We fly fire watch and first attack for forest owners, and our crews need an electric multirotor drone that carries one extinguishing bomb to a fresh fire and drops it. We build our own kit, so I'd like 60 aircraft a year, each with its first bomb. The load is 100 kg all in, at least 80 kg of it dry powder. It has to hover for 7 minutes fully loaded. Crews drop from 60 m or higher, and the powder has to come out when the bomb lands. We have no licence for explosives or fuzes, so neither goes in. People below need an audible warning.

It works from forest tracks, so the turning rotors must stay inside a 4 m circle. It rides in our vans, whose rear door is 1,560 mm wide. Two people should have it ready within 15 minutes of opening that door, and should change batteries standing on the ground, so keep it under 1.1 m tall. I want 90 kg or less with the empty bomb on. Expect -10 to 50 °C, rain and smoke. A power failure must never let the bomb go, and both ends must let go together when we do drop. One dead battery mustn't bring the aircraft down. If a drop is called off, it lands with the bomb still on.

Aim for €30,000 to build one, with no more than €40,000 of tooling for the whole project. We have a machine shop, welding, sheet metal, printers and an electronics bench. We also have regular suppliers for castings, forgings, composites, plastics moulding, extrusions, springs, rubber, gears, heat treatment and coatings.

# The design

## What a 100 kg drop asks of the aircraft

I size for 193 kg at take-off: about 94 kg of aircraft and a filled bomb of about 99 kg, of which 90 kg is powder. Hover thrust is 193 × 9.81 = 1,893 N. The other cases are peak thrust, a landing with the bomb on, and a battery lost in the air.

| Choice | Taken | Alternative | Why it loses |
|---|---|---|---|
| Rotors | six, 1,080 mm | four, 1,590 mm, filling the 4 m circle | each hovers at 473 N and about 40 N m, against 316 N and 18 N m |
| | | eight, 1,020 mm | two more arms, motors and controllers to buy and fit |
| Transport | arms plug in | arms fold down at the same joint | with propellers on, body and hanging pods are at least 1,636 mm wide; the door is 1,560 |
| Arms | cast aluminium | moulded carbon | lighter, but needs moulds and bonded metal seats for 360 arms a year |
| Release | two bars on one pinion | one actuator per lug | a late one leaves the bomb hanging by one end |
| Powder | casing splits on landing | belly door opened in the air | powder let go at 60 m drifts off the fire |

## Six rotors inside four metres

The rotors stand 1,200 mm from the centre and from each other, so neighbouring tips clear by 120 mm. The tip circle is 2 × (1,200 + 540) = 3,480 mm.

Each 1,080 mm disc has 0.916 m². Ideal hover power is about 22.5 kW for all six; at 63% overall efficiency that is 35.5 kW. Direct drive at 2,900 rpm needs 18 N m per rotor, and the motor is rated at 20 N m, 36 peak. Peak thrust is 6 × 590 = 3,540 N, or 1.87 times the weight. The thrust passes through sealed 6004 bearings into the motor base.

Two packs of 66.6 V and 40 Ah hold 5.3 kWh. Seven minutes take 4.1 kWh.

## Arms that come off at the van

Peak thrust puts 590 N × 0.508 m = 300 N m on each joint. A 90 mm spigot runs 100 mm into a socket. An M112 × 2 collar pulls its flange home in 7.5 turns, and one small screw locks it. A key clocks the arm before the blind-mate plug joins power and signal.

Behind the socket, a 100 × 1.5 mm root tube passes through two bulkheads, 110 mm apart. At the outer one the moment is 590 × 0.815 = 481 N m, or 43 MPa in the tube. The bulkheads hand it to two 3 mm decks, 122 mm apart. The shells are only a skin.

The speed controllers sit in the arms under finned heat sinks, in the rotors' downwash.

## Letting go of both ends at once

Two 12 mm square steel bars pass through lugs 270 mm apart. Both carry racks on one 18-tooth pinion, so 120 degrees withdraws both by 28.3 mm. Each lug rides its bar on a roller.

Dry, the two bars need 460 N together, or 460 × 0.0135 = 6.2 N m at the pinion. A NEMA 23 stepper through a 30:1 worm gives 0.6 × 30 × 0.45 = 8 N m. The worm's lead angle is 4.8 degrees, so it does not run back when power fails. A hand wheel works the bars for loading. Two switches read the ends of one bar's stroke, two more sense the lugs, and a green lamp shows the lock.

## A casing that opens without a charge

Nose and cone are welded to the barrel over its top 90 degrees only. The sides are two flaps, which meet underneath on a strip with five soft rivets; four more hold the corners. Taking 1,080 N, half as much again as the rated 720 N, for each of the seven rivets that hold the far flap, and 1,000 N for the sealant, the seam opens at (7 × 1,080 + 1,000) / (195.5 × 478) = 0.09 MPa. Powder pressure in a 50 m nose-first fall is estimated at 0.17 MPa, still to be tested. A breather in the fill bung keeps air pressure off the rivets.

## Processes for sixty a year

The tooling limit rules out injection moulds for a body 956 mm across and dies for the arms. Formed, cut, bent and spun pieces need only simple tools.

| Pieces | Material | Process and what it asks |
|---|---|---|
| Arms with pods | A356 | investment cast; 2.2 mm walls, machined seats |
| Shells, cover | ABS | vacuum formed, routed; no undercuts |
| Sleeves, cover hinge, keeper, saddle, horn, cap | ASA | printed |
| Decks | 7075-T6 | laser cut, tapped; flat |
| Sockets, spigots, collars, motor bells | 7075-T6 | turned, then milled or drilled |
| Bulkheads, keels, root tubes, posts | 6061-T6 | cut from plate and stock, bored, drilled or turned |
| Heat sinks, gear case, bar guides | 6061-T6 | milled |
| Landing gear | 6061-T6 | bent soft, welded, then heat treated |
| Battery trays, hinge bracket | 5052-H32 | laser cut, folded |
| Release bars, pinion shaft, worm | 42CrMo4 | machined, hardened |
| Worm wheel | phosphor bronze | turned, hobbed |
| Bomb nose and cone; barrel | 5052-H32 | spun; rolled |
| Bus rings | copper | laser cut, tinned |

Stators and magnet rings, propellers, controllers, packs, contactors, plugs, stepper, bearings and the siren's driver are bought.

## Two packs, one bus, a separate payload supply

Each pack feeds two copper bus rings through its own fuse and contactor, and has its own control converter. A third converter feeds release and siren alone, so a fault there stays off the rotors. Both packs supply it through diodes, and either pack's control board keeps it on; with one pack behind it, losing that pack would leave the bomb locked.

Each arm's plus lead leaves its ring through a 200 A fuse, which carries 533 / 6 = 89 A in hover and about 230 A at peak thrust. Without it, a short in one arm could blow both packs' 400 A fuses and bring the aircraft down. In a short it takes at least the current of either pack's fuse at half the rating, so it blows first. Power leads run inside the root tubes and arms. The siren hangs on a short boom beside the bomb.

## Building it and changing packs

The frame is built on the lower deck: keels, posts, bus, converters and control boards, then the arm fuses that reach over them, the six roots and the upper deck. Shells, arms and release follow, then the landing gear. Batteries, cover and propellers go on last, followed by the filled bomb.

The packs' corners reach 231 mm from the centre, so they lift out through the round top hatch, about 250 mm in inner radius. Control boards, converters and contactors are reached the same way, some from under the trays and arm fuses. Packs are to ride in the van in a compressor-cooled box at 5 °C and go in last, since hot air warms them; the flight controller, which reads their temperature, is to block take-off with any pack above 10 °C. Neither box nor block is in the model yet (step 4). The bomb comes in on a trolley between the legs, with 50 mm to spare to the legs on each side and about 30 mm to the siren's horn.

## Against the brief

| Target | Verdict |
|---|---|
| 100 kg load, 80 kg powder | load met by calculation: about 99 kg filled. 90 kg of powder must settle to 1.06 kg/L to fit in about 85 L, so the filling is to be tested |
| 7 min loaded hover | met by calculation only at the packs' rated charge: 4.1 of 5.3 kWh, or 4.4 in thin air at 50 °C, plus 0.2 lost in the packs. Not shown for cold packs, which give less: their charge at 294 A, from -10 °C to the 10 °C allowed at take-off, must be had from the maker and tested |
| 4 m rotor circle | met: 3,480 mm |
| 1,560 mm door | met: 1,393 mm over the sockets |
| Ready in 15 min | to be tested |
| Under 1.1 m | met: 966 mm with the cover shut |
| 90 kg with empty bomb | missed by 13 kg: about 103 kg, with metal where carbon would be lighter (step 3) |
| -10 to 50 °C | missed in heat until step 4 is done; then to be tested, hot and cold. At 50 °C thin air raises hover power to 35.5 × √(1.225 / 1.093) = 37.6 kW; with voltage sag each pack then gives 294 A, or 615 A alone. It warms by 294² × 0.009 × 420 / 13,000 = 25 K, and by 615² × 0.009 × 60 / 13,000 = 16 K more if it then carries a minute's descent alone. From the day's 50 °C it would reach 91 °C; from the 10 °C allowed at take-off it ends at 10 + 25 + 16 = 51 °C, which leaves 9 K under its 60 °C limit for heat taken up from the air |
| Rain and smoke | to be tested; gasket, joint seals and drains are fitted |
| Bomb held without power | to be tested under vibration; at rest the worm holds it |
| Both ends together | both bars share one pinion, so neither moves alone; a clean fall of both lugs is to be tested |
| One dead battery | met only without the bomb: about 181 A on a 400 A fuse. With it aboard, missed until step 1 is done and tested: the descent draws 533 A, or 615 A at 50 °C with voltage sag, through a 400 A fuse and a 300 A plug. Charge falls short too: after seven minutes at 50 °C a pack holds (5.3 - 4.6) / 2 = 0.35 kWh, and a minute's descent takes 37.6 / 60 = 0.63. Release and siren run on either pack, so the bomb can still be dropped |
| Landing with the bomb | only up to about 0.6 m/s, since the gear is rigid (step 2); to be tested |
| Powder out from 60 m | to be tested |
| No explosives or fuzes | met |
| Audible warning | siren fitted; loudness to be tested |
| 60 a year | processes chosen for it; shop hours per aircraft still to be worked out |
| €30,000, €40,000 tooling | not costed, which must be done before release; served by formed shells, cast arms, and cut and bent sheet |

Other weak spots: below 50 m, or on bog or deep snow, the casing may stay shut; drops on soft ground must settle whether the seam needs fewer rivets. Powder spilt at ground level covers less than a cloud from above would. A blown arm fuse stops its rotor; flight on the other five is to be tested, and so is the fuse at peak thrust and in a short.

## Next steps

None of these changes is in the model below yet; 1, 2 and 4, the buyer's answer to 3, and the costing hold up its release.

1. Size each pack's plug, fuse, contactor and leads for the 615 A of a descent at 50 °C, and its charge for that descent after a full hover; more cells and thicker copper add weight, and the copper needs wider bends under the cover.
2. Mount the skids on rubber or springs, their travel worked out for the hardest landing with the bomb.
3. For the buyer: is 103 kg plus these additions acceptable, or should carbon replace metal, at the price of moulds? Even if carbon saved all 13 kg, the additions would keep it over the limit.
4. Provide the cooled box for the packs in the van, and program the flight controller to block take-off with any pack above 10 °C.

design.py (build123d, millimetres) builds the pieces and their assembly, and ends with product, the parts list, where each made piece names the folder of its shop programs. Its other words: bodies: what moves as one, the first standing still; joins: how the copies of a body hold; joints: a tree, each at 0 in the pose drawn; stops: copies that meet at the end of a range; couples: gears, screws, belts and cables; followers: pushed along until they touch; cables: drawn only; order: each copy with the way it comes from, and how far; show: about six seconds of the product at work; carries: the load of its use; yearly: how many are made in a year; spec: the ratings, loads, sizes and flows of such a product; drives: what moves each axis; tools: tool points with their payload; balances: it walks, flies, swims or balances; tolerances: datums, sizes and fits that matter, by piece. Part 1 of 4:

FILE: design.py
"""Firefighting hexacopter, 100 kg load class, with one extinguishing bomb whose casing breaks open on the ground. Millimetres and degrees."""
import functools
import math

from build123d import *


LOW, HIGH = (Align.CENTER, Align.CENTER, Align.MIN), (Align.CENTER, Align.CENTER, Align.MAX)
CUT = Mode.SUBTRACT
UP, DOWN = (0, 0, 1), (0, 0, -1)
CLEAR = {3: 3.4, 4: 4.5, 5: 5.5, 6: 6.6, 8: 9}  # clearance holes, ISO 273
BOND, PRESS = 0.15, 0.015  # glue line; what a bearing's seat is under its size
piece = functools.cache


def sin(angle):
    return math.sin(math.radians(angle))


def cos(angle):
    return math.cos(math.radians(angle))


def tan(angle):
    return math.tan(math.radians(angle))


def polar(r, angle, *z):
    return (r * cos(angle), r * sin(angle), *z)


def ring_of(r, count, start=0):
    return [polar(r, start + 360 * k / count) for k in range(count)]


def grid(x, y, about=(0, 0)):
    return [(about[0] + i * x, about[1] + j * y) for i in (-1, 1) for j in (-1, 1)]


# ================================================================ layout
ROTOR_R, RIM_Z = 1200, 860
AZIMUTHS = [30 + 60 * k for k in range(6)]
BLADE_ANGLES = [112, 92, 66, 6, 48, 58]
DIHEDRAL, JOINT_R, JOINT_Z = 4.5, 692, 778
POD = Pos(ROTOR_R, 0, RIM_Z)  # on the rotor's axis, level with the pod's rim
JOINT = Location((JOINT_R, 0, JOINT_Z), (0, 90 - DIHEDRAL, 0))  # on the socket's face: z runs out along the arm, x down
ROOT = Plane(POD.inverse() * JOINT)  # the same, seen from the pod


def tube_z(r):
    return JOINT_Z + (r - JOINT_R) * tan(DIHEDRAL)


# ================================================================ body
SEAM_Z, BODY_R, SKIN = 777, 478, 2.1
DOME_ARCS = [(60, 52), (300, 13), (900, 7.5)]  # radius and turn of each arc, from the seam inward
BELLY_ARCS = [(113, 45), (262, 25), (250, 20)]
STUB_ROWS = [(380, 80, 58, 88), (480, 69, 55, 80), (550, 61, 53, 69), (604, 57, 53, 61.2), (620, 56.5, 53, 60), (636, 56.2, 53, 59.2)]  # radius, half width, above and below the seam
STUB_BLEND = 22
STUB_R, SLEEVE_SEAT, SLEEVE_D, SLEEVE_RELIEF = 620, 16, 110, (53, -70, -20)  # the shells end short of the collars to fit the router, and a sleeve goes on
LIP_R, LIP_H, LIP_LEAN = 253.5, 7.5, 10  # rain lip under the cover
COVER_R, COVER_EDGE, COVER_SLOPES, COVER_SKIN = 277, 20, (55, 22.5), 2.3
GASKET_R, GASKET_T, COVER_GAP = (264, 280), 5, 3.4  # the foam is squeezed by a third
SEAT_Z = SEAM_Z + sum(r * (sin(a + t) - sin(a)) for (r, t), a in zip(DOME_ARCS, (0, DOME_ARCS[0][1], DOME_ARCS[0][1] + DOME_ARCS[1][1])))
BELLY_Z = SEAM_Z - sum(r * (sin(a + t) - sin(a)) for (r, t), a in zip(BELLY_ARCS, (0, BELLY_ARCS[0][1], BELLY_ARCS[0][1] + BELLY_ARCS[1][1])))
COVER_Z = SEAT_Z + COVER_GAP
CROWN_R = (COVER_R - COVER_EDGE * (sin(COVER_SLOPES[0]) - sin(COVER_SLOPES[1]))) / sin(COVER_SLOPES[1])
CROWN_Z = COVER_Z - COVER_EDGE * cos(COVER_SLOPES[0]) + (COVER_EDGE - CROWN_R) * cos(COVER_SLOPES[1])  # centre of the cover's sphere
PANEL_D, PANEL_HOLE, PANEL_NUT = 19, 19.25, 3  # buttons, lamp and latch: M19 x 1
PANEL_SAG, NUT_SAG = 0.05, 0.09  # a flat bezel settles this far onto the curved skin, and its nut stands this far off
PANEL_AZIMUTHS = {"Power button": 170, "Status lamp": 180, "Safety stop button": 190}  # just behind the hatch, from which their nuts are reached
GROMMETS, GROMMET_D, GROMMET_BORE = [(-70, 20), (-195, -135)], 16, 11  # release and siren leads
DRAINS, DRAIN_D = [(0, -200), (0, 200)], 6
FANS, OUTLETS = [(-95, 152), (-95, -152)], [(120, 152), (120, -152)]  # cooling air comes in and leaves through grilles in the belly
FAN, FAN_SCREWS, GRILLE_SLOT, GRILLE_PITCH, GRILLE_LENGTHS = (80, 25), grid(35.75, 35.75), 6, 10, (44, 62, 72, 74, 72, 62, 44)
SEAM_STRAP = (32, -11, 8, 2)  # backs the seam between two stubs: degrees long, from, to, thickness
ANTENNA_AZ, ANTENNA_R, ANTENNA_Z, ANTENNA_D, ANTENNA_H = 150, 590, 857, 80, 86
ANTENNA_SPIGOT, ANTENNA_SCREW = (24, 10), (26, -5.5)  # one screw from the side frees the antenna
SADDLE_FOOT, SADDLE_H, SADDLE_TOP, SADDLE_ROOM, SADDLE_PEG = 96, 38, 11, (37, 29), (-26, 10)
ANTENNA_HOLES = [(ANTENNA_R - 2, 14), (ANTENNA_R + SADDLE_PEG[0], SADDLE_PEG[1])]  # for the lead, and for the peg that places the saddle

# Hinge and latch of the cover
HINGE_X, HINGE_Z, HINGE_W, HINGE_T, NECK_R, NECK_ANGLES, COVER_OPEN, STOP_R = 312, 872, 74, 12, 86, (140, 258), 95, 30
HINGE_FOOT, HINGE_HUB, HINGE_SLOT = (170, 246, 4, 68), 9, (272, 72)  # the foot: from, to, thickness, height over the pin
STOP_AT = polar(STOP_R, NECK_ANGLES[1] - COVER_OPEN - math.degrees(math.asin((HINGE_T + 5) / 2 / STOP_R)))
BRACKET_T, BRACKET_L, BRACKET_ROUND, HINGE_BORE, BRACKET_SCREWS = 3, 38, 5, 5.3, grid(12, 29, (19, 0))
LATCH_TILT, LATCH_DROP, CAM_L, CAM_W, CAM_T, CAM_SQUARE, KEEPER = 18.5, 28, 44, 18, 3, 8, (-282, -247, 44)

# ================================================================ inner frame
TUBE_D, TUBE_WALL, TUBE_L = 100, 1.5, 418
TUBE_BORE, TUBE_SEAT, TUBE_PIN, TUBE_HOLE = 97.3, 100.4, (4, 8), 4.2  # bored for the socket; the seats take stock tube, and dowels set its roll and reach
BULKHEAD_RS, BULKHEAD_T, BULKHEAD_W, BULKHEAD_FLANK, BULKHEAD_SEAT, BULKHEAD_SCREW, BULKHEAD_THREAD = (275, 385), 10, 112, 20, 86, 36, 11
DECK_T, DECK_GAP, DECK_TIP, DECK_WINDOW = 3, 122, (397, 68), (330, 88, 116)
LOW_DECK = tube_z(sum(BULKHEAD_RS) / 2) - DECK_GAP / 2  # its top face
TOP_DECK = LOW_DECK + DECK_GAP + DECK_T
BULKHEAD_HS = [tube_z(r) - LOW_DECK for r in BULKHEAD_RS]  # from the deck to the tube's axis
LOW_WAISTS, TOP_WAISTS = [290] * 6, [290, 290, 290, 290, 322, 377]  # between the arms, from 60 degrees on
LOW_HOLES = [(0, 0, 80), (0, 206, 76), (0, -206, 76), (215, 0, 90), (118, 208, 60), (118, -208, 60), (-195, 0, 40)]
KEEL, KEEL_L = (45, 30, 2), 500  # two channels under the lower deck carry the bomb's posts to the legs' and to the bulkheads
POST_Z, POST_D, POST_HOLE, POST_FLANGE = 617, 18, 19, (34, 2.5)
SOCKET_FIT, SOCKET_L, THREAD_D, THREAD_P, THREAD_L = 90, 114, 112, 2, 14  # 90 H7/f7, which anodising closes to about g6; M112 x 2
SPIGOT_L, SPIGOT_D, FLANGE_D, FLANGE_T, TAIL_L = 100, 89.95, 109.5, 5, 45
CARRIER_SEAT, CARRIER_T, PLUG, PLUG_STROKE = 86.5, 3, (46, 46, 22), 11
MATE_S, PLUG_EAR, PLUG_NOSE, PLUG_FLOAT = -103, 31, 6, 1  # where the halves meet; their screws; from there to each carrier; the receptacle's play each way
TAB_ANGLES, TAB_W, TAB_R, SOCKET_LIP = (0, 135, 225), 8, 44.6, 83  # the plug's carrier goes in one way only; the receptacle's stops on a lip, and forks over the socket's screws
KEY_S, KEY_D, KEY_L, KEY_R, KEYWAY = -9.5, 6, 8, 48.5, (6.1, 52, 13)  # the key clocks the arm before the contacts meet
RING_S, RING_GROOVE, RING_RELIEF = -22, (85.2, 4), (91.6, 13.5)  # O-ring 84 x 3, squeezed 20% once it has passed the keyway
SOCKET_SCREW_S, SPIGOT_SCREW_S, SPIGOT_SCREW_ANGLES = -109.5, 35, (-40, 40)
WEEP_S, WEEP_D = 16, 3  # underneath, outboard of the seal: lets out rain that runs down the arm
COLLAR_D, COLLAR_LIP, COLLAR_ROUND, COLLAR_TURNS = 122, (106, 5), 3.5, 7.5

# ================================================================ arm and pod
ARM_ROWS = [(52, FLANGE_T), (52, 125, 900), (34.5, 335, 900), (34.5, 450)]  # radius, distance from the socket, blend
CUP_D, CUP_H, CUP_ROUND, CAST_WALL, ARM_BLEND = 175, 102, 13, 2.2, 8
ARM_BORE = 99  # bored, and its end faced, for the spigot
PLINTH_D, MOTOR_Z, PLINTH_T, PILOT_D, MOTOR_BOLTS = 96, -54, 4, 50, ring_of(35, 4, 45)  # four M6 on 70
POD_WALL, POD_WALL_R, POD_WINDOW = 6, 110, (40, 22, -68)  # the cup's wall swells to a bulkhead across the arm, with a window for the phases
POD_SWELL, PHASE_GROMMET = (POD_WALL_R + POD_WALL - CUP_D / 2, 0), (2, 1.5)  # the centre of the bulkhead's inner face; wall and flange of the window's lining
WEB_Y, WEB_T, RIB_ANGLES, RIB_Z, RIB_ROUND = 26, 3, (0, 90, 270), -55, 3  # two webs carry the arm's flanks on to the plinth, and ribs brace it
AIR_HOLES, SEAT_HOLES, AIR_D = [polar(64, a) for a in (30, 60, 120, 180, 240, 300, 330)], ring_of(35, 4), 12  # cool and drain each bay of the cup and the pockets of the motor's base
PAD_X, PAD_L, PAD_W, PAD_Z, WINDOW = -317, 150, 50, -18.5, (116, 40, 7)
SINK_L, SINK_W, SINK_SKIRT, SINK_BASE, FIN_H, FIN_PITCH, FIN_GAP, FIN_GAPS, SINK_LANE = 154, 58, 8, 3, 4.5, 6, 3, 18, 10
SINK_SCREWS, ESC_SCREWS, ESC = grid(67, 17), [(-39, 0), (39, 0)], (106, 37, 28)
ESC_PLUGS = {"Power plug": ((33, 8), (30, 18, 25)), "Phase plug": ((-35, -11), (26, 12, 28))}  # place and size under the controller; their leads cross, so that it lifts out on them

# ================================================================ motor, heights from the pod's rim
STATOR_D, STATOR_BORE, STATOR_Z, STATOR_L, SLOTS, POLES, AIR_GAP = 136, 92, -44, 36, 36, 42, 0.6
MOTOR_D, YOKE_D, BELL_Z, BELL_TOP, BELL_T, HUB_D, HUB_Z = 150, 143.4, -5, 11, 4, 56, 15
BELL_BORE, BELL_NOSE, HUB_UNDER, VENTS, VENT_W, BELL_WINDOWS = 138, 26, -1, 18, 14, (34, 63, 6, 10)
BASE_POCKETS = (25.5, 44, 4, 12)  # inner and outer radius, count, spoke
MAIN_BEARING, BEARING_ZS, SHAFT_D, SHAFT_HEAD, PROP_PILOT = (20, 27, 42, 12), (-55, -17), 20, (24, 3), 12  # 6004
PROP_HUB, PROP_BOLTS, PLATE_D, PLATE_T = (68, 20), ring_of(20, 4), 62, 4  # four M5 on 40
BLADE = [(24, 44, 15, 0, 0, 0), (55, 56, 15, 12, -2, 0), (110, 88, 12, 21, -6, -1), (180, 106, 10, 18.5, -8, -1), (270, 102, 8, 14, -7, 0),
         (370, 84, 6, 11, -5, 2), (455, 62, 4.2, 9, -4, 5), (512, 40, 3, 8, -5, 8), (540, 16, 1.6, 7, -10, 10)]  # radius, chord, thickness, twist, sweep, rise

# ================================================================ supply and avionics
PACK, PACK_Y, PACK_Z, STRAP_X = (320, 160, 125), 86, 780, 95
TRAY_T, TRAY_FLANGE, TRAY_SCREWS = 2, 188, grid(179, 55)
WELL = (PACK[0] + 12, 2 * PACK_Y + PACK[1] + 22, 18)  # its corners are well rounded, since the arms push across it
FEED_Y, FEED_Z, DROP_X, DROP_D = 200, TOP_DECK + 30, 176, 22
PACK_PLUG, PACK_POLE, LOOP_X, LOOP_Z, LOOP_LEAN = (44, 44, 26), 8, 78, FEED_Z + 55, 10  # both leads arch over, so that the plug can be drawn
FUSE_POST, FUSE_EARS, SENSOR, SENSOR_EARS = 26, [(-10, 0), (10, 0)], (41, 16, 20), [(-27, 0), (27, 0)]
FUSE_X, SENSOR_X = LOOP_X + FUSE_POST, -LOOP_X
PLUS_DROPS, MINUS_DROPS = ([(x, j * FEED_Y) for j in (1, -1)] for x in (DROP_X, SENSOR_X))
BUS_RS, BUS_R, BUS_T, INSULATOR_H, INSULATOR_STUD = (52, 68), 60, 6, 25, 12
BUS_ZS = [LOW_DECK + INSULATOR_H, LOW_DECK + 2 * INSULATOR_H + BUS_T]  # minus, plus
BUS_FEEDS = [(120, 240), (60, 300)]
CONTACTOR_R, CONTACTOR_EARS = 170, [(0, -33), (0, 33)]
# Whatever may fail is screwed down within the hatch: on the upper deck, or under the battery trays
UNIT, UNIT_EAR = (44, 70, 20), 7
UNITS = {"Radio": ((34, 70, 18), [Pos(208, 0, TOP_DECK)]), "Payload converter": (UNIT, [Pos(128, 0, LOW_DECK)]),
         "Avionics converter": (UNIT, [Location((0, j * 128, LOW_DECK), j * 90) for j in (1, -1)]),
         "Precharger": ((28, 44, 18), [Location((100, j * 88, LOW_DECK), j * 90) for j in (1, -1)])}
AUX_DROPS = [(-40, 238), (-40, -238), (40, -238), (40, 238)]  # one to each avionics converter, two to the payload's
HEADING_AT, HEADING = polar(298, 300), (36, 50)
PILOT_X, PILOT_PLATE, DAMPERS, DAMPER_H, PILOT = -214, (48, 98, 2), grid(17, 42), 15, (44, 60, 22)
BOARD_T, BOARD_ROUND, SPACER_H = 1.6, 3, 8
INTERFACE, INTERFACE_ATS, INTERFACE_HOLES = (76, 52), [(-126, 31), (-126, -31)], grid(34, 22)
INTERFACE_PLUGS = {"PILOT": (-31, 0), "STOP": (-19, 19), "FAN": (-3, 19), "SUPPLY": (19, 19), "LAMP": (-15, -19), "CHARGE": (3, -19), "COIL": (19, -19), "ENABLE": (-9, 0)}
LEAD_SLOT = (-208, 88, 64, 14)
LEAD_SLOTS = [Location((LEAD_SLOT[0], j * LEAD_SLOT[1], 0), 90) for j in (1, -1)]

# ================================================================ landing gear
GEAR_D, GEAR_WALL, HOOP_WALL, GEAR_BEND = 28, 2, 3, 56  # the hoops are thicker, being holed for their bushes
LEG_X, TRACK, HOOP_Y, HOOP_Z, LEG_BOLT_Y = 235, 610, 228, 600.5, 95
SKID_FLAT, SKID_TIP, SKID_ANGLE, SKID_BEND = 724, 94, 27, 84
SKID_Z, COPE_END = GEAR_D / 2, 7
SPLAY = math.degrees(math.atan((TRACK / 2 - HOOP_Y) / (HOOP_Z - SKID_Z)))
BRACE_D, BRACE_Z, BUSH_D, VENT_D = 20, 545, 14, 3
STUD_L, STUD_IN, STUD_THREAD = 45, 16, 22  # DIN 835 M8: its short thread is run home in the post, up to the plain shank
DOUBLER, DOUBLER_L = (32, 30, 2), 80  # a channel over the hoop gives back what the bush's hole takes
BUSH_L, BUSH_HOLE, BRACE_COPE = 2 * (POST_Z - HOOP_Z), BUSH_D + 0.25, GEAR_D + 0.5
BRACE_Y = HOOP_Y + (HOOP_Z - BRACE_Z) * tan(SPLAY)

# ================================================================ release, from the middle of its floor
BOX_X, BOX_L, BOX_W, BOX_H, FLOOR_T, ROOF_T, SIDE_T, END_T = 25, 360, 190, 59, 6, 3, 8, 1.5
PLATE_W = BOX_W + 3  # floor, roof and ends stand past the sides
FLOOR_Z = POST_Z - ROOF_T - BOX_H
BOX = Pos(BOX_X, 0, FLOOR_Z)
BOX_BOLTS, FEET = grid(150, 78), grid(150, 50)
SIDE_XS, END_ZS = (-160, -60, 60, 160), (18, 41)
SIDE_SCREWS = [(x, j * (BOX_W - SIDE_T) / 2) for x in SIDE_XS for j in (-1, 1)]
MODULE, PINION_TEETH, WHEEL_TEETH, WORM_D, BACKLASH, RELEASE_TURN = 1.5, 18, 30, 18, 0.15, 120
PINION_R, LEAD = MODULE * PINION_TEETH / 2, math.pi * MODULE
STROKE = math.radians(RELEASE_TURN) * PINION_R
LEAD_ANGLE = math.degrees(math.atan(MODULE / WORM_D))
WORM_X, WORM_Z = (MODULE * WHEEL_TEETH / cos(LEAD_ANGLE) + WORM_D) / 2, BOX_H / 2
LUG_X, LUG_T, LUG_W, LUG_WINDOW = 135, 8, 32, (14, 18)  # the bars go in while the bomb is lifted by 0 to 6
LUG_SLOT, LUG_FUNNEL = (9, 35, 1.5), 2.5  # close, so that both lugs come free together
ROLLER, ROLLER_PIN, SLIDE, SLIDE_PROUD = (4.1, 8, 12), (4, 30), (20, 12, 1), 0.2  # each lug rides its bar on a roller, and the bar rides on two PTFE-lined plates
BAR, BAR_TIP, RACK_TAIL, RACK_BACK, RACK_GAPS, CRANK, FLAG_Y = 12, 154, -16, 25, range(-3, 9), (88, 108), 34
GUIDE, GUIDE_WAY, GUIDE_XS, GUIDE_SCREW = (18, 40, 19), BAR + 0.2, (117, 153), 13
CASE_XS, CASE_W, CASE_H, CASE_ROOF = (-22, CRANK[0] - STROKE), 70, 58, 48
CASE_SCREWS, CASE_DOWELS = [(x, y) for x in (-14, 46) for y in (-30, 30)], [(-3, 30), (20, -30)]
PINION_BEARING, WORM_BEARING, PINION_CLEAR = (10, 12.9, 19, 5), (10, 15.1, 26, 8), 15  # 6800, 6000
WHEEL_SEAT, WHEEL_W, WHEEL_HUB, KEY = 12, 10, (24, 8), (4, 14, 2.5)  # DIN 6885 key 4 x 4
WORM_L, WORM_CORE, WORM_HUB, WORM_SCREW, KEEP_R = 24, 14, 30, 19, 16.1
WORM_WASHER, WORM_THREAD = (5.3, 15, 1.2), 12  # ISO 7093; an end screw clamps the worm in its bearing, which takes the thrust both ways
STEPPER, STEPPER_PILOT, STEPPER_HOLES, STEPPER_SHAFT = (56.4, 51, 5), 38.1, 47.14, (6.35, 21, 2.675)  # NEMA 23
STEPPER_TAIL, HAND_WHEEL, HAND_HUB, HAND_HOLE = 21, (40, 16), (17, 8), 7  # ten turns of a wheel on its second shaft end work the bars without power
SWITCH_XS, SWITCH_Y = (2 - CRANK[1], STROKE - CRANK[0] - 2), -FLAG_Y - 1.5  # each senses the flag, without touching it, 2 before the hard stop
DRIVER, DRIVER_AT, DRIVER_HOLES = (96, 56), (-80, 56), grid(44, 24)
DRIVER_PLUGS = {"SUPPLY": (12, 20), "SIREN": (30, 21), "LAMP": (-42, 7), "ENABLE": (-42, -7), "REAR": (-31, -21), "LOCKED": (-17, -21), "OPEN": (-3, -21), "FRONT": (11, -21), "LINK": (25, -21), "MOTOR": (42, 0)}
SWITCHES = {"LOCKED": (SWITCH_XS[0], SWITCH_Y), "OPEN": (SWITCH_XS[1], SWITCH_Y), "FRONT": (LUG_X, -LUG_SLOT[1] / 2), "REAR": (-LUG_X, -LUG_SLOT[1] / 2)}  # the last two sense the lugs
BOX_PANELS = {"Release enable button": (-85, 40), "Lock lamp": (-130, 40)}  # on the far side
SIDE_POCKETS, SIDE_POCKET = {True: (-110, 110), False: (0, 110)}, (84, 49, 6.5, 6)  # in the near and the far side; length, height, corner, depth
FLOOR_POCKETS, FLOOR_POCKET = [(37, -61, 170), (102, 61, 72), (-80, 61, 76)], (42, 6.5, 4)  # place and length; width, corner, depth
BOOM, BOOM_YS, BOOM_BOLTS = (40, 20, 2), (-300, -42), (-76, -54)
HORN_Y, HORN_WALL, SIREN, SIREN_SCREWS = -262, 2.4, (52, 40), (-14, 14)
HORN_ROWS = [(39, 0), (39, -40, 20), (30.5, -64, 30), (36, -116, 70), (62, -160)]
HORN_SEAM = [(30, -62.5), (32.5, -65), (32.5, -67), (30, -69.5)]  # the bead where can and flare meet

# ================================================================ bomb, along x from below the body's centre
# A frangible casing with no charge: only the barrel's back is welded to nose and cone. Its sides are two flaps, which meet underneath
# on soft rivets; when it strikes the ground the powder shears these, throws the flaps open and spills over the fire
BOMB_Z, BOMB_D, BOMB_WALL, BARREL_XS = 320, 396, 2.5, (-228, 290)
NOSE_KNUCKLE, NOSE_TURNS, NOSE_HOLE, NOSE_SKIRT = 110, (20, 56), 16, 7
CONE_L, CONE_R, CONE_SKIRT, FILL_D = 248, 66, 18, 50
SKIRT_R, SKIRT_LAP, SKIRT_BLEND = BOMB_D / 2 - BOMB_WALL, 20, 24  # the skirts of nose and cone run on inside the barrel
FLAP_GAP, TEAR_STRIP_ARC, TEAR_STRIP_PLAY = 0.4, 12, 1  # degrees between the flaps, and across the strip behind them; its room at each end
RIVET_D, RIVET_L, RIVET_HOLE, RIVET_HEAD, RIVET_BULB = 4, 11, 4.2, (8, 1.3), (5.6, 2.5)  # ISO 15975, as set
SEAM_RIVETS, RIVET_PITCH, RIVET_ANGLE = 5, 90, 3  # along the far flap's edge; one more holds each corner of a flap to its skirt
BREATHER_D, BREATHER_T = 12, 1  # the membrane in the bung keeps air pressure off the rivets
TAIL_D, TAIL_WALL, TAIL_TUBE_L, FIN_R, FIN_L, FIN_T, FIN_ANGLES = 120, 2, 182, 195, 176, 2, range(55, 360, 90)
LUG_FOOT, TIP_D, TIP_L, TIP_ANGLE = 110, 28, 50, 27
TAIL_X = BARREL_XS[0] - CONE_L
BAR_TOP = FLOOR_Z + SLIDE_PROUD + BAR - BOMB_Z
ROLLER_Z = BAR_TOP + ROLLER[1] / 2
CROWN_NOSE = (SKIRT_R - SKIRT_BLEND * (1 - cos(NOSE_TURNS[0])) - NOSE_KNUCKLE * (cos(NOSE_TURNS[0]) - cos(NOSE_TURNS[1]))) / cos(NOSE_TURNS[1])
NOSE_L = SKIRT_BLEND * sin(NOSE_TURNS[0]) + NOSE_KNUCKLE * (sin(NOSE_TURNS[1]) - sin(NOSE_TURNS[0])) + CROWN_NOSE * (1 - sin(NOSE_TURNS[1]))


# ================================================================ sketches that the pieces share
def outline(points):
    """A face through (x, y) or (x, y, corner radius)."""
    face = Face(Wire.make_polygon([p[:2] for p in points]))
    for x, y, r in (p for p in points if len(p) > 2):
        face = face.fillet_2d(r, [face.vertices().sort_by_distance((x, y))[0]])
    return face if face.normal_at().Z > 0 else -face


def half(points):
    """The half section (radius, z) of a round piece."""
    return Plane.XZ * outline(points)


def arc_chain(start, heading, arcs):
    """Tangent arcs (radius, turn), one after the other."""
    edges, here, way = [], Vector(start), Vector(polar(1, heading))
    for radius, turn in arcs:
        edges.append(JernArc(here, way, radius, turn, mode=Mode.PRIVATE).edge())
        here, way = edges[-1] @ 1, edges[-1] % 1
    return edges


def closed(edges, *points):
    """The half section inside a chain of arcs and the corners that lead back to its start."""
    corners = [edges[-1] @ 1, *map(Vector, points), edges[0] @ 0]
    return Plane.XZ * Face(Wire([*edges, *(Edge.make_line(a, b) for a, b in zip(corners, corners[1:]) if (a - b).length > 1e-6)]))


def holes(points, d):
    return Sketch([Face(Wire.make_circle(d / 2, Plane((x, y, 0)))) for x, y in points])


def spoked(r0, r1, count, spoke, corner, start=0):
    """The windows between the spokes of a wheel."""
    with BuildSketch() as s:
        Circle(r1)
        Circle(r0, mode=CUT)
        with PolarLocations(r1, count, start):
            Rectangle(2 * r1, spoke, mode=CUT)
        fillet(s.vertices(), corner)
    return s.sketch


def gear(teeth, r):
    """Involute teeth of 20 degrees on the pitch radius r, one of them on +x."""
    base, root, tip = r * cos(20), r - 1.25 * MODULE, r + MODULE

    def width(at):
        angle = math.acos(min(base / at, 1))
        return math.degrees((math.pi * r / teeth - BACKLASH) / (2 * r) + tan(20) - math.radians(20) - math.tan(angle) + angle)
    foot, edges = max(base, root), []
    radii = [foot + (tip - foot) * (k / 4) ** 1.5 for k in range(5)]
    for a in (360 * k / teeth for k in range(teeth)):
        for side in (-1, 1):
            edges.append(Edge.make_spline([polar(q, a + side * width(q)) for q in radii]))
            if root < foot:
                edges.append(Edge.make_line(polar(root, a + side * width(foot)), polar(foot, a + side * width(foot))))
        edges.append(Edge.make_three_point_arc(*(polar(tip, a + k * width(tip)) for k in (-1, 0, 1))))
        edges.append(Edge.make_three_point_arc(polar(root, a + width(foot)), polar(root, a + 180 / teeth), polar(root, a + 360 / teeth - width(foot))))
    return Face(Wire.combine(edges)[0])


def facing(point, way, x=None):
    """A place whose z points along way."""
    return Plane(Vector(point), x_dir=x, z_dir=way).location


def radial(r, angle, z):
    return facing(polar(r, angle, z), polar(1, angle, 0))


# ================================================================ body
def meridian(side, wall):
    return arc_chain((BODY_R - wall, 0), 90 * side, [(r - wall, side * turn) for r, turn in (DOME_ARCS if side > 0 else BELLY_ARCS)])


def stub_arc(row, side, wall):
    """Half an ellipse over or under the seam."""
    x, w, h = row[0], row[1] - wall, side * (row[2 if side > 0 else 3] - wall)
    return Edge.make_bezier((x, w, 0), (x, w, 2 * h), (x, -w, 2 * h), (x, -w, 0), weights=[1, 1 / 3, 1 / 3, 1])


def stub_section(x, wall):
    a, b = next((a, b) for a, b in zip(STUB_ROWS, STUB_ROWS[1:]) if x <= b[0] or b is STUB_ROWS[-1])
    row = [u + (v - u) * (x - a[0]) / (b[0] - a[0]) for u, v in zip(a, b)]
    return Wire([stub_arc(row, 1, wall), stub_arc(row, -1, wall)])


@piece
def hull(side, wall):
    """The body and its six stubs above (1) or below (-1) the seam, as a solid that lies wall inside the skin."""
    arcs = meridian(side, wall)
    top = (arcs[-1] @ 1).Y
    halves = [stub_arc(row, side, wall) for row in STUB_ROWS]
    stub = Solid.make_loft([Wire([e, Edge.make_line(e @ 1, e @ 0)]) for e in halves])
    with BuildPart() as p:
        revolve(closed(arcs, (0, top), (0, 0)), Axis.Z)
        add([stub.rotate(Axis.Z, a) for a in AZIMUTHS])
        roots = [e for e in p.edges() if e.geom_type == GeomType.BSPLINE and math.hypot((e @ 0.5).X, (e @ 0.5).Y) < BODY_R and abs((e @ 0.5).Z) > 1]
        fillet(roots, STUB_BLEND + wall)
        if side > 0:
            r, high = LIP_R - wall * tan(45 - LIP_LEAN / 2), LIP_H + 8 + 2 * wall
            revolve(half([(0, top), (0, top + high), (r - high * tan(LIP_LEAN), top + high), (r, top, 3 + wall), (r + 8, top), (r + 8, top - 5), (0, top - 5)]), Axis.Z)
    return p.part


def panel_place(azimuth):
    """On the dome, square to the skin."""
    arc = meridian(1, 0)[2]
    point, way = arc @ 0.7, arc % 0.7
    return Rot(0, 0, azimuth) * facing((point.X, 0, point.Y), (way.Y, 0, -way.X), (0, 1, 0))


@piece
def make_upper_shell():
    with BuildPart() as p:
        add(hull(1, 0))
        add(hull(1, SKIN), mode=CUT)
        split(bisect_by=Plane.XY.offset(SEAT_Z - SEAM_Z + LIP_H), keep=Keep.BOTTOM)
        split(bisect_by=Plane.XY.offset(BOND / 2))
        with PolarLocations(STUB_R + 20, 6, AZIMUTHS[0]):
            Box(40, 140, 140, mode=CUT)
        with Locations([panel_place(a) for a in PANEL_AZIMUTHS.values()]):
            Cylinder(PANEL_HOLE / 2, 12, mode=CUT)
        for r, d in ANTENNA_HOLES:
            with Locations(polar(r, ANTENNA_AZ, 50)):
                Cylinder(d / 2, 20, mode=CUT)
    return p.part


LEG_POSTS = grid(LEG_X, LEG_BOLT_Y)
POSTS = LEG_POSTS + [(BOX_X + x, y) for x, y in BOX_BOLTS]
FAN_SPOTS = [(x + u, y + v) for x, y in FANS for u, v in FAN_SCREWS]
GRILLE_SLOTS = [(x, y + (k - len(GRILLE_LENGTHS) // 2) * GRILLE_PITCH, length) for x, y in FANS + OUTLETS for k, length in enumerate(GRILLE_LENGTHS)]


@piece
def make_lower_shell():
    with BuildPart() as p:
        add(hull(-1, 0))
        add(hull(-1, SKIN), mode=CUT)
        split(bisect_by=Plane.XY.offset(-BOND / 2), keep=Keep.BOTTOM)
        with PolarLocations(STUB_R + 20, 6, AZIMUTHS[0]):
            Box(40, 140, 160, mode=CUT)
        for points, d in ((POSTS, POST_HOLE), (GROMMETS, GROMMET_D), (DRAINS, DRAIN_D), (FAN_SPOTS, CLEAR[4])):
            extrude(holes(points, d), BELLY_Z - SEAM_Z - 1, dir=UP, mode=CUT)
        with BuildSketch():
            for x, y, length in GRILLE_SLOTS:
                with Locations((x, y)):
                    SlotOverall(length, GRILLE_SLOT)
        extrude(amount=BELLY_Z - SEAM_Z - 1, mode=CUT)
    return p.part


STRAP_R = BODY_R - DOME_ARCS[0][0] + math.sqrt((DOME_ARCS[0][0] - SKIN) ** 2 - SEAM_STRAP[2] ** 2)  # its edges touch both shells


@piece
def make_seam_strap():
    """Bonded into the lower shell, it guides the upper one on and laps their seam."""
    length, low, high, thick = SEAM_STRAP
    with BuildPart() as p:
        revolve(half([(STRAP_R - thick, low), (STRAP_R, low), (STRAP_R, high), (STRAP_R - thick, high)]), Axis.Z, length)
    return p.part


@piece
def make_stub_sleeve():
    """Carries the ends of both shells on the root tube, and continues the stub to the collar."""
    seam = JOINT.inverse() * Pos(0, 0, SEAM_Z)
    r = SLEEVE_D / 2
    end = Location((0, 0, -THREAD_L - BOND), (0, -90, 0)) * Wire([stub_arc((0, r, r, r), side, 0) for side in (1, -1)])
    with BuildPart() as p:
        add(Solid.make_loft([seam * stub_section(STUB_R + 0.2, 0), end], ruled=True))
        add(Solid.make_loft([seam * stub_section(x, SKIN + BOND) for x in (STUB_R - SLEEVE_SEAT, STUB_R + 4)], ruled=True))
        Cylinder(TUBE_SEAT / 2, 2 * SOCKET_L, mode=CUT)
        relief, start, stop = SLEEVE_RELIEF
        revolve(half([(relief - 4, start), (relief, start + 5), (relief, stop - 5), (relief - 4, stop)]), Axis.Z, mode=CUT)
    return p.part


def cover_arcs(wall):
    """From the rim, where a wall runs out below it, to the crown."""
    steep, flat = COVER_SLOPES
    centre = Vector(COVER_R - COVER_EDGE * sin(steep), -COVER_EDGE * cos(steep))
    return arc_chain(centre + Vector(sin(steep), cos(steep)) * (COVER_EDGE - wall), 180 - steep, [(COVER_EDGE - wall, steep - flat), (CROWN_R - wall, flat)])


LATCH = Pos(0, 0, CROWN_Z) * Rot(0, 0, 180) * Rot(0, LATCH_TILT, 0) * Pos(0, 0, CROWN_R)  # z out of the cover, x toward its rim
HINGE = Location((HINGE_X, 0, HINGE_Z), (90, 0, 0))


@piece
def make_cover():
    inner = cover_arcs(COVER_SKIN)
    with BuildPart() as p:
        revolve(closed(cover_arcs(0), (0, 0)), Axis.Z)
        revolve(closed(inner, (0, (inner[0] @ 0).Y)), Axis.Z, mode=CUT)
        with Locations(Pos(0, 0, -COVER_Z) * LATCH):
            Cylinder(PANEL_HOLE / 2, 12, mode=CUT)
    return p.part


@piece
def make_cover_gasket():
    with BuildPart() as p:
        Cylinder(GASKET_R[1], GASKET_T, align=LOW)
        Hole(GASKET_R[0])
    return p.part


@piece
def make_cover_hinge():
    """A gooseneck that reaches round the rain lip; its spoke meets the stop bolt 15 degrees after the cover has passed its balance."""
    x0, x1, thick, top = HINGE_FOOT
    crown = Vector(-HINGE_X, CROWN_Z - HINGE_Z)
    with BuildPart() as p:
        with BuildSketch():
            add(outline([(x1 - HINGE_X, top), (x0 - HINGE_X, top), (x0 - HINGE_X, top - thick), polar(NECK_R, NECK_ANGLES[0] + 24), polar(NECK_R, NECK_ANGLES[0])]))
            SlotArc(CenterArc((0, 0), NECK_R, NECK_ANGLES[0], NECK_ANGLES[1] - NECK_ANGLES[0], mode=Mode.PRIVATE), HINGE_T)
            with Locations(polar(NECK_R / 2, NECK_ANGLES[1])):
                SlotCenterToCenter(NECK_R, HINGE_T, rotation=NECK_ANGLES[1])
            Circle(HINGE_HUB)
            Circle(HINGE_BORE / 2, mode=CUT)
        extrude(amount=HINGE_W / 2, both=True)
        with Locations(crown):
            Sphere(CROWN_R - COVER_SKIN - BOND, mode=Mode.INTERSECT)
    return p.part


BRACKET_W, BRACKET_H = HINGE_W + 2, HINGE_Z - TOP_DECK
BRACKET_PINS = [(0, BRACKET_H), (STOP_AT[0], BRACKET_H + STOP_AT[1])]
BRACKET_CHEEK = [(BRACKET_L, 16), (8, BRACKET_H + 6), *((BRACKET_PINS[1][0] + x, BRACKET_PINS[1][1] + z, BRACKET_ROUND) for x, z in ((0, 9), (-12, -2))), (0, 16)]


@piece
def make_hinge_bracket():
    y, t = BRACKET_W / 2, BRACKET_T
    with BuildPart() as p:
        top = 2 * BRACKET_H
        extrude(Plane.YZ * outline([(-y - t, top), (-y - t, 0, 2 * t), (y + t, 0, 2 * t), (y + t, top), (y, top), (y, t, t), (-y, t, t), (-y, top)]), BRACKET_L, both=True)
        extrude(Plane.XZ * outline([(0, 0), (BRACKET_L, 0), *BRACKET_CHEEK]), BRACKET_W, both=True, mode=Mode.INTERSECT)
        extrude(Plane.XZ * holes(BRACKET_PINS, HINGE_BORE), BRACKET_W, both=True, mode=CUT)
        extrude(holes(BRACKET_SCREWS, CLEAR[3]), t, mode=CUT)
    return p.part


@piece
def make_latch_cam():
    with BuildPart() as p:
        with BuildSketch():
            with Locations(((CAM_L - CAM_W / 2) / 2, 0)):
                SlotOverall(CAM_L + CAM_W / 2, CAM_W)
            Rectangle(CAM_SQUARE + 0.2, CAM_SQUARE + 0.2, mode=CUT)
        extrude(amount=CAM_T)
    return p.part


KEEPER_Z, KEEPER_RAMP, KEEPER_BEVEL = SEAT_Z - SKIN, 14, (39, 28)


@piece
def make_latch_keeper():
    """Bonded under the rim; its lower face lies square to the latch."""
    x0, x1, width = KEEPER
    with BuildPart() as p:
        with Locations(((x0 + x1) / 2, 0)):
            Box(x1 - x0, width, 30, align=HIGH)
        seat = Pos(0, 0, -KEEPER_Z) * LATCH * Pos(0, 0, -LATCH_DROP)
        for j in (0, 1, -1):  # the seat, then a ramp on each side and one in front that draw the cover down
            split(bisect_by=Plane(seat * Pos(0, j * width / 8) * Rot(j * KEEPER_RAMP, 0, 0)))
        split(bisect_by=Plane(seat * Pos(KEEPER_BEVEL[0], 0) * Rot(0, KEEPER_BEVEL[1], 0)))
    return p.part


@piece
def make_antenna_saddle():
    seam = Pos(-ANTENNA_R, 0, SEAM_Z - ANTENNA_Z)
    r = ANTENNA_D / 2 + 1
    with BuildPart() as p:
        revolve(half([(0, 0), (r, 0), (SADDLE_FOOT / 2, -SADDLE_H), (0, -SADDLE_H)]), Axis.Z)
        with BuildSketch(Plane.XY.offset(-SADDLE_TOP)):
            Ellipse(*SADDLE_ROOM)
            with Locations((-SADDLE_ROOM[0], 0)):
                SlotCenterToCenter(2 * (SADDLE_ROOM[0] + SADDLE_PEG[0]), 2 * SADDLE_PEG[1], mode=CUT)
        extrude(amount=-SADDLE_H, mode=CUT)
        add(Solid.make_loft([seam * stub_section(row[0], -BOND) for row in STUB_ROWS[1:5]] + [seam * Wire([stub_arc((JOINT_R - THREAD_L, 55, 54.8, 55), s, -BOND) for s in (1, -1)])], ruled=True), mode=CUT)
        Hole(ANTENNA_SPIGOT[0] / 2 + 0.2, SADDLE_TOP)
        with Locations((SADDLE_PEG[0], 0)):
            Cylinder(SADDLE_PEG[1] / 2 - 0.2, ANTENNA_Z - SEAM_Z - STUB_ROWS[-1][2] + SKIN, align=HIGH)
        with Locations(radial(ANTENNA_SCREW[0], 90, ANTENNA_SCREW[1])):
            Cylinder(CLEAR[3] / 2, ANTENNA_SCREW[0], align=HIGH, mode=CUT)
            Cylinder(3.25, r, align=LOW, mode=CUT)
    return p.part


# ================================================================ inner frame
def turned_by(azimuth, points, r=0):
    return [tuple((Rot(0, 0, azimuth) * Pos(r + x, y)).position)[:2] for x, y in points]


DECK_SCREWS = [q for a in AZIMUTHS for r in BULKHEAD_RS for q in turned_by(a, [(0, -BULKHEAD_SCREW), (0, BULKHEAD_SCREW)], r)]
INSULATORS = [(BUS_R, 0), (-BUS_R, 0)]
CONTACTOR_SCREWS = [q for a in BUS_FEEDS[1] for q in turned_by(a, CONTACTOR_EARS, CONTACTOR_R)]
UNIT_SCREWS = [place * Pos(0, j * (size[1] / 2 + UNIT_EAR)) for size, places in UNITS.values() for place in places for j in (-1, 1)]
TOP_UNIT_SCREWS, LOW_UNIT_SCREWS = ([tuple(p.position)[:2] for p in UNIT_SCREWS if abs(p.position.Z - z) < 1] for z in (TOP_DECK, LOW_DECK))
FUSE_SCREWS = [(FUSE_X + x, j * FEED_Y) for j in (1, -1) for x, y in FUSE_EARS]
SENSOR_SCREWS = [(SENSOR_X + x, j * FEED_Y) for j in (1, -1) for x, y in SENSOR_EARS]
TRAY_SPOTS = [(x, j * PACK_Y + y) for j in (1, -1) for x, y in TRAY_SCREWS]
DAMPER_SPOTS = [(PILOT_X + x, y) for x, y in DAMPERS]
BRACKET_SPOTS = [(HINGE_X + x, y) for x, y in BRACKET_SCREWS]
INTERFACE_SPOTS = [(x + u, y + v) for x, y in INTERFACE_ATS for u, v in INTERFACE_HOLES]
TOP_TAPS = TOP_UNIT_SCREWS + FUSE_SCREWS + SENSOR_SCREWS + TRAY_SPOTS + DAMPER_SPOTS + BRACKET_SPOTS  # M3
LOW_TAPS = {3: LOW_UNIT_SCREWS + INTERFACE_SPOTS, 4: CONTACTOR_SCREWS}


def deck_blank(waists):
    r, y = DECK_TIP
    corners = []
    for a, waist in zip(AZIMUTHS, waists):
        corners += [(*q, 10) for q in turned_by(a, [(r, -y), (r, y)])] + [(*polar(waist, a + 30), 80)] * (waist < r * cos(30))
    with BuildSketch() as s:
        add(outline(corners))
        with PolarLocations(DECK_WINDOW[0], 6, AZIMUTHS[0]):
            RectangleRounded(*DECK_WINDOW[1:], 14, mode=CUT)
        add(holes(DECK_SCREWS, CLEAR[5]), mode=CUT)
    return s.sketch


def lower_deck_blank():
    with BuildSketch() as s:
        add(deck_blank(LOW_WAISTS))
        for x, y, d in LOW_HOLES:
            add(holes([(x, y)], d), mode=CUT)
        for points, d in ((INSULATORS, 6), (POSTS, 8)):
            add(holes(points, CLEAR[d]), mode=CUT)
        with Locations(FANS):
            RectangleRounded(FAN[0] + 3, FAN[0] + 3, 6, mode=CUT)  # the fans blow at the packs through these, and come out through them
    return s.sketch


def upper_deck_blank():
    with BuildSketch() as s:
        add(deck_blank(TOP_WAISTS))
        RectangleRounded(*WELL, mode=CUT)
        add(holes(PLUS_DROPS + MINUS_DROPS + AUX_DROPS, DROP_D), mode=CUT)
        with Locations(LEAD_SLOTS):
            SlotOverall(*LEAD_SLOT[2:], mode=CUT)
        with Locations((HINGE_SLOT[0], 0)):
            RectangleRounded(HINGE_SLOT[1], HINGE_W + 6, 4, mode=CUT)  # the gooseneck dips through
    return s.sketch


@piece
def make_lower_deck():
    with BuildPart() as p:
        extrude(lower_deck_blank(), DECK_T, dir=UP)
        for d, points in LOW_TAPS.items():
            extrude(holes(points, d), DECK_T, mode=CUT)
    return p.part


@piece
def make_channel(section, length, spots, d):
    """A length of channel along x, with its back on z = 0 and holes through it."""
    width, height, wall = section
    with BuildPart() as p:
        Box(length, width, height, align=LOW)
        with Locations((0, 0, wall)):
            Box(length, width - 2 * wall, height, align=LOW, mode=CUT)
        extrude(holes(spots, d), wall, mode=CUT)
    return p.part


KEEL_Y = (LEG_BOLT_Y + BOX_BOLTS[1][1]) / 2


def keel_holes(side):
    """For the posts' screws, and for the tips of screws that come through the deck."""
    return tuple((x, side * KEEL_Y - y) for x, y in POSTS + LOW_UNIT_SCREWS if abs(side * KEEL_Y - y) < KEEL[0] / 2)


def make_far_keel():
    return make_channel(KEEL, KEEL_L, keel_holes(1), CLEAR[8])


def make_near_keel():
    return make_channel(KEEL, KEEL_L, keel_holes(-1), CLEAR[8])


@piece
def make_upper_deck():
    with BuildPart() as p:
        extrude(upper_deck_blank(), DECK_T, dir=UP)
        extrude(holes(TOP_TAPS, 3), DECK_T, mode=CUT)
    return p.part


def bulkhead_blank():
    right = [(BULKHEAD_SEAT / 2, -BULKHEAD_HS[0]), (BULKHEAD_W / 2, -BULKHEAD_FLANK, 40), (BULKHEAD_W / 2, BULKHEAD_FLANK, 40), (BULKHEAD_SEAT / 2, BULKHEAD_HS[1])]
    return outline(right + [(-x, *rest) for x, *rest in right[::-1]])


@piece
def make_tube_bulkhead():
    """Bonded round a root tube, it hands the arm's moment to both decks; its origin lies on the tube's axis, which leans to z by the dihedral."""
    with BuildPart() as p:
        extrude(bulkhead_blank(), BULKHEAD_T / 2, both=True)
        with BuildSketch(Plane.XY.rotated((-DIHEDRAL, 0, 0))):
            Circle(TUBE_SEAT / 2)
        extrude(amount=2 * BULKHEAD_T, both=True, mode=CUT)
        extrude(Plane.YZ * holes([(0, 0)], TUBE_PIN[0]), BULKHEAD_W, both=True, mode=CUT)
        with Locations([facing((i * BULKHEAD_SCREW, j * h, 0), (0, j, 0)) for j, h in zip((-1, 1), BULKHEAD_HS) for i in (-1, 1)]):
            Cylinder(2.5, BULKHEAD_THREAD, align=HIGH, mode=CUT)
            Cylinder(4.2 / 2, BULKHEAD_THREAD + 1.6, align=HIGH, mode=CUT)
    return p.part


TUBE_HOLE_ZS = [s + THREAD_L for s in (SOCKET_SCREW_S, *((r - JOINT_R) / cos(DIHEDRAL) for r in BULKHEAD_RS))]
TUBE_BORE_L = SOCKET_L - THREAD_L + 2

@piece
def make_root_tube():
    with BuildPart() as p:
        Cylinder(TUBE_D / 2, TUBE_L, align=HIGH)
        Hole(TUBE_D / 2 - TUBE_WALL)
        Hole(TUBE_BORE / 2, TUBE_BORE_L)
        extrude(Plane.XZ * holes([(0, z) for z in TUBE_HOLE_ZS], TUBE_HOLE), TUBE_D, both=True, mode=CUT)
    return p.part


SOCKET_TAIL, RECEPTACLE_S = TUBE_BORE / 2 - BOND, MATE_S - PLUG_NOSE - CARRIER_T
SOCKET_NOSE = [(THREAD_D / 2 - 1.4, 0), (THREAD_D / 2, -1.4), (THREAD_D / 2, 1.4 - THREAD_L), (THREAD_D / 2 - 1.4, -THREAD_L)]
SOCKET_WAIST = [(SOCKET_TAIL, -40), (SOCKET_FIT / 2 + 1.5, -45), (SOCKET_FIT / 2 + 1.5, -94), (SOCKET_TAIL, -99)]  # between the two bonded lands
SOCKET_OUTSIDE = [(SOCKET_TAIL, -THREAD_L), *SOCKET_WAIST, (SOCKET_TAIL, 1 - SOCKET_L), (SOCKET_TAIL - 1, -SOCKET_L)]
SOCKET_MOUTH = [(RING_RELIEF[0] / 2 + 0.7, 0), (RING_RELIEF[0] / 2, -0.7), (RING_RELIEF[0] / 2, -RING_RELIEF[1]), (SOCKET_FIT / 2, -RING_RELIEF[1] - 2.2)]
SOCKET_INSIDE = [*SOCKET_MOUTH, (SOCKET_FIT / 2, -SPIGOT_L - 1.5), (CARRIER_SEAT / 2, -SPIGOT_L - 3.5), (CARRIER_SEAT / 2, RECEPTACLE_S),
                 (SOCKET_LIP / 2, RECEPTACLE_S), (SOCKET_LIP / 2, -SOCKET_L)]


@piece
def make_arm_socket():
    width, reach, depth = KEYWAY
    with BuildPart() as p:
        revolve(half(SOCKET_NOSE + SOCKET_OUTSIDE + SOCKET_INSIDE[::-1]), Axis.Z)
        with BuildSketch():
            with Locations((reach - 8, 0)):
                SlotOverall(16, width)
        extrude(amount=-depth, mode=CUT)
        extrude(Plane.XZ * holes([(0, SOCKET_SCREW_S)], 4), TUBE_D, both=True, mode=CUT)
    return p.part


SPIGOT_TAIL, NOTCH_DEPTH = ARM_BORE / 2 - BOND, SPIGOT_L + MATE_S + PLUG_NOSE + CARRIER_T
SPIGOT_FRONT = [(SPIGOT_D / 2 - 1, -SPIGOT_L), (SPIGOT_D / 2, 2.75 - SPIGOT_L), (SPIGOT_D / 2, 0), (FLANGE_D / 2, 0), (FLANGE_D / 2, FLANGE_T)]
SPIGOT_BACK = [(SPIGOT_TAIL, FLANGE_T), (SPIGOT_TAIL, FLANGE_T + TAIL_L - 1), (SPIGOT_TAIL - 1, FLANGE_T + TAIL_L)]
SPIGOT_BORES = [(CARRIER_SEAT / 2, -SPIGOT_L), (CARRIER_SEAT / 2, -30), (41, -26), (41, FLANGE_T - 2), (SPIGOT_TAIL - 2.5, FLANGE_T + 4), (SPIGOT_TAIL - 2.5, FLANGE_T + TAIL_L)]


@piece
def make_arm_spigot():
    with BuildPart() as p:
        revolve(half(SPIGOT_FRONT + SPIGOT_BACK + SPIGOT_BORES[::-1]), Axis.Z)
        revolve(half([(r, z) for r, z in (grid(3, RING_GROOVE[1] / 2, (RING_GROOVE[0] / 2 + 3, RING_S))[k] for k in (0, 1, 3, 2))]), Axis.Z, mode=CUT)
        with Locations(radial(SPIGOT_D / 2, 0, KEY_S)):
            Cylinder(KEY_D / 2, 14, mode=CUT)
        with Locations([radial(SPIGOT_TAIL, a, SPIGOT_SCREW_S) for a in SPIGOT_SCREW_ANGLES]):
            Cylinder(1.5, 10, mode=CUT)
        with Locations(radial(SPIGOT_TAIL, 0, WEEP_S)):
            Cylinder(WEEP_D / 2, 10, mode=CUT)
        with Locations([Rot(0, 0, a) * Pos(TAB_R, 0, -SPIGOT_L) for a in TAB_ANGLES]):
            Box(10, TAB_W, NOTCH_DEPTH, align=LOW, mode=CUT)
    return p.part


COLLAR_END = FLANGE_T + COLLAR_LIP[1]
COLLAR_RELIEF = THREAD_D / 2 + 0.3
COLLAR_INSIDE = [(THREAD_D / 2, -THREAD_L), (THREAD_D / 2, 0), (COLLAR_RELIEF, 0), (COLLAR_RELIEF, FLANGE_T), (COLLAR_LIP[0] / 2, FLANGE_T), (COLLAR_LIP[0] / 2, COLLAR_END)]


@piece
def make_arm_collar():
    with BuildPart() as p:
        revolve(half(COLLAR_INSIDE + [(COLLAR_D / 2, COLLAR_END, COLLAR_ROUND), (COLLAR_D / 2, -THREAD_L, COLLAR_ROUND)]), Axis.Z)
        with Locations(radial(COLLAR_D / 2, 0, FLANGE_T / 2)):
            Cylinder(2, 12, mode=CUT)  # lock screw, underneath
    return p.part


PLUG_EARS, RECEPTACLE_EARS = [(0, -PLUG_EAR), (0, PLUG_EAR)], [(-PLUG_EAR, 0), (PLUG_EAR, 0)]


def carrier_blank(plug):
    """The plug's carrier shuts the arm off; the receptacle's lets the air into the body as the arm goes in."""
    play = 0.2 if plug else PLUG_FLOAT + 0.2
    with BuildSketch() as s:
        Circle(CARRIER_SEAT / 2 - BOND)
        RectangleRounded(PLUG[0] + 2 * play, PLUG[1] + 2 * play, 8 + play, mode=CUT)
        if plug:
            with Locations([Rot(0, 0, a) * Pos(TAB_R - 3, 0) for a in TAB_ANGLES]):
                Rectangle(6, TAB_W - 0.3)
        else:
            add(holes(ring_of(31.5, 2, 90), 8), mode=CUT)
            with PolarLocations(CARRIER_SEAT / 2, 2, 90):
                Rectangle(8, TUBE_HOLE + 0.1, mode=CUT)
    return s.sketch


@piece
def make_carrier(plug):
    with BuildPart() as p:
        extrude(carrier_blank(plug), CARRIER_T, dir=UP)
        extrude(holes(PLUG_EARS if plug else RECEPTACLE_EARS, 3), CARRIER_T, mode=CUT)
    return p.part


def make_plug_carrier():
    return make_carrier(True)


def make_receptacle_carrier():
    return make_carrier(False)


POST_L = LOW_DECK - DECK_T - KEEL[2] - POST_Z
POST_RIM = BELLY_Z + SKIN + BOND - POST_Z
POST_OUTSIDE = [(POST_D / 2 - 0.5, 0), (POST_D / 2, 0.5), (POST_D / 2, POST_RIM), (POST_FLANGE[0] / 2, POST_RIM), (POST_FLANGE[0] / 2, POST_RIM + POST_FLANGE[1]),
                (POST_D / 2, POST_RIM + POST_FLANGE[1]), (POST_D / 2, POST_L - 0.5), (POST_D / 2 - 0.5, POST_L)]
POST_THREAD = 22


@piece
def make_hard_point():
    with BuildPart() as p:
        revolve(half([(0, 0), *POST_OUTSIDE, (0, POST_L)]), Axis.Z)
        Cylinder(6.8 / 2, POST_L, align=LOW, mode=CUT)
        with Locations((0, 0, 0), (0, 0, POST_L - POST_THREAD)):
            Cylinder(4, POST_THREAD, align=LOW, mode=CUT)
    return p.part


# ================================================================ arm
def about_arm(rows):
    return revolve(ROOT * half([(0, rows[0][1]), *rows, (0, rows[-1][1])]), Axis(ROOT.origin, ROOT.z_dir), mode=Mode.PRIVATE)


WINDOW_PLANE = Plane((-CUP_D / 2, 0, POD_WINDOW[2]), x_dir=(0, 1, 0), z_dir=(1, 0, 0))


def arm_room(past, stock=0):
    """The hollow of the arm, from past its root to the window in the cup's wall."""
    land = FLANGE_T + TAIL_L
    rows = [(r - CAST_WALL, *rest) for r, *rest in ARM_ROWS]
    with BuildPart() as p:
        add(about_arm([(ARM_BORE / 2 - stock, FLANGE_T - past), (ARM_BORE / 2 - stock, land), (rows[0][0], land), *rows[1:]]))
        Cylinder(CUP_D / 2, 3 * CUP_H, mode=CUT)
        with BuildSketch(WINDOW_PLANE):
            SlotOverall(*POD_WINDOW[:2])
        extrude(amount=2 * POD_WALL, both=True)
    return p.part


def cup_room(past, stock=0):
    """The hollow of the cup: the motor's room, and under it the bays between webs and ribs."""
    r, z, run_out = CUP_D / 2 - CAST_WALL, CAST_WALL - CUP_H, 0.2
    with BuildSketch(Plane.XY.offset(-CUP_H)) as bays:
        Circle(r + run_out)
        with Locations(POD_SWELL):
            Circle(POD_WALL_R + run_out, mode=Mode.INTERSECT)
        Circle(PLINTH_D / 2 - run_out, mode=CUT)
        with Locations((-r, WEB_Y), (-r, -WEB_Y)):
            Rectangle(2 * r, WEB_T, mode=CUT)
        with Locations([Rot(0, 0, a) * Pos(r, 0) for a in RIB_ANGLES]):
            Rectangle(2 * r, CAST_WALL, mode=CUT)
        fillet([v for v in bays.vertices() if abs(v.Y) > 1], RIB_ROUND)
    with BuildPart() as p:
        extrude(bays.sketch, CUP_H)
        revolve(half([(0, past), (r + 1, past), (r + 1, RIB_Z + 18), (r - 12, RIB_Z, 14), (0, RIB_Z)]), Axis.Z)
        revolve(half([(0, past), (r, past), (r, z, CUP_ROUND - CAST_WALL), (PLINTH_D / 2, z, 4), (PLINTH_D / 2, MOTOR_Z + stock), (0, MOTOR_Z + stock)]), Axis.Z, mode=Mode.INTERSECT)
        with Locations(POD_SWELL):
            Cylinder(POD_WALL_R, 3 * CUP_H, mode=Mode.INTERSECT)
    return p.part


@piece
def arm_outside(stock=0):
    r, under = PLINTH_D / 2 - CAST_WALL, MOTOR_Z - PLINTH_T
    with BuildPart() as p:
        revolve(half([(0, 0), (CUP_D / 2, 0), (CUP_D / 2, -CUP_H, CUP_ROUND), (r, -CUP_H, 4 + CAST_WALL), (r, under, 3), (0, under)]), Axis.Z)
        add(about_arm([(ARM_ROWS[0][0], FLANGE_T - stock), *ARM_ROWS[1:]]))
        fillet(p.edges().filter_by(GeomType.BSPLINE), ARM_BLEND)
        with BuildSketch(Plane((PAD_X, 0, PAD_Z + stock))):
            RectangleRounded(PAD_L, PAD_W, 6)
        extrude(amount=-25)
    return p.part


@piece
def make_arm():
    with BuildPart() as p:
        add(arm_outside())
        add(arm_room(5), mode=CUT)
        add(cup_room(5), mode=CUT)
        with BuildSketch(Plane((PAD_X, 0, PAD_Z))):
            RectangleRounded(*WINDOW)
            add(holes(SINK_SCREWS, 4))
        extrude(amount=-20, mode=CUT)
        for points, d in (([(0, 0)], PILOT_D), (MOTOR_BOLTS, CLEAR[6]), (AIR_HOLES + SEAT_HOLES, AIR_D)):
            extrude(holes(points, d), -CUP_H, mode=CUT)
        with Locations([ROOT.location * radial(ARM_ROWS[0][0], a, SPIGOT_SCREW_S) for a in SPIGOT_SCREW_ANGLES]):
            Cylinder(CLEAR[3] / 2, 10, mode=CUT)
        with Locations(ROOT.location * radial(ARM_ROWS[0][0], 0, WEEP_S)):
            Cylinder(WEEP_D / 2, 10, mode=CUT)
    return p.part


@piece
def make_phase_grommet():
    """It lines the window, and its flange bends to the cup's wall."""
    (width, height, _), (wall, flange) = POD_WINDOW, PHASE_GROMMET
    with BuildPart() as p:
        with BuildSketch(WINDOW_PLANE):
            SlotOverall(width + 2 * flange, height + 2 * flange)
        extrude(amount=2 * POD_WALL)
        with Locations(POD_SWELL):
            Cylinder(POD_WALL_R, 3 * CUP_H, mode=Mode.INTERSECT)
        for less, mode in ((BOND, Mode.ADD), (2 * wall, CUT)):
            with BuildSketch(WINDOW_PLANE):
                SlotOverall(width - less, height - less)
            extrude(amount=2 * POD_WALL, mode=mode)
        with Locations(POD_SWELL):
            Cylinder(POD_WALL_R - flange, 3 * CUP_H, mode=CUT)
    return p.part
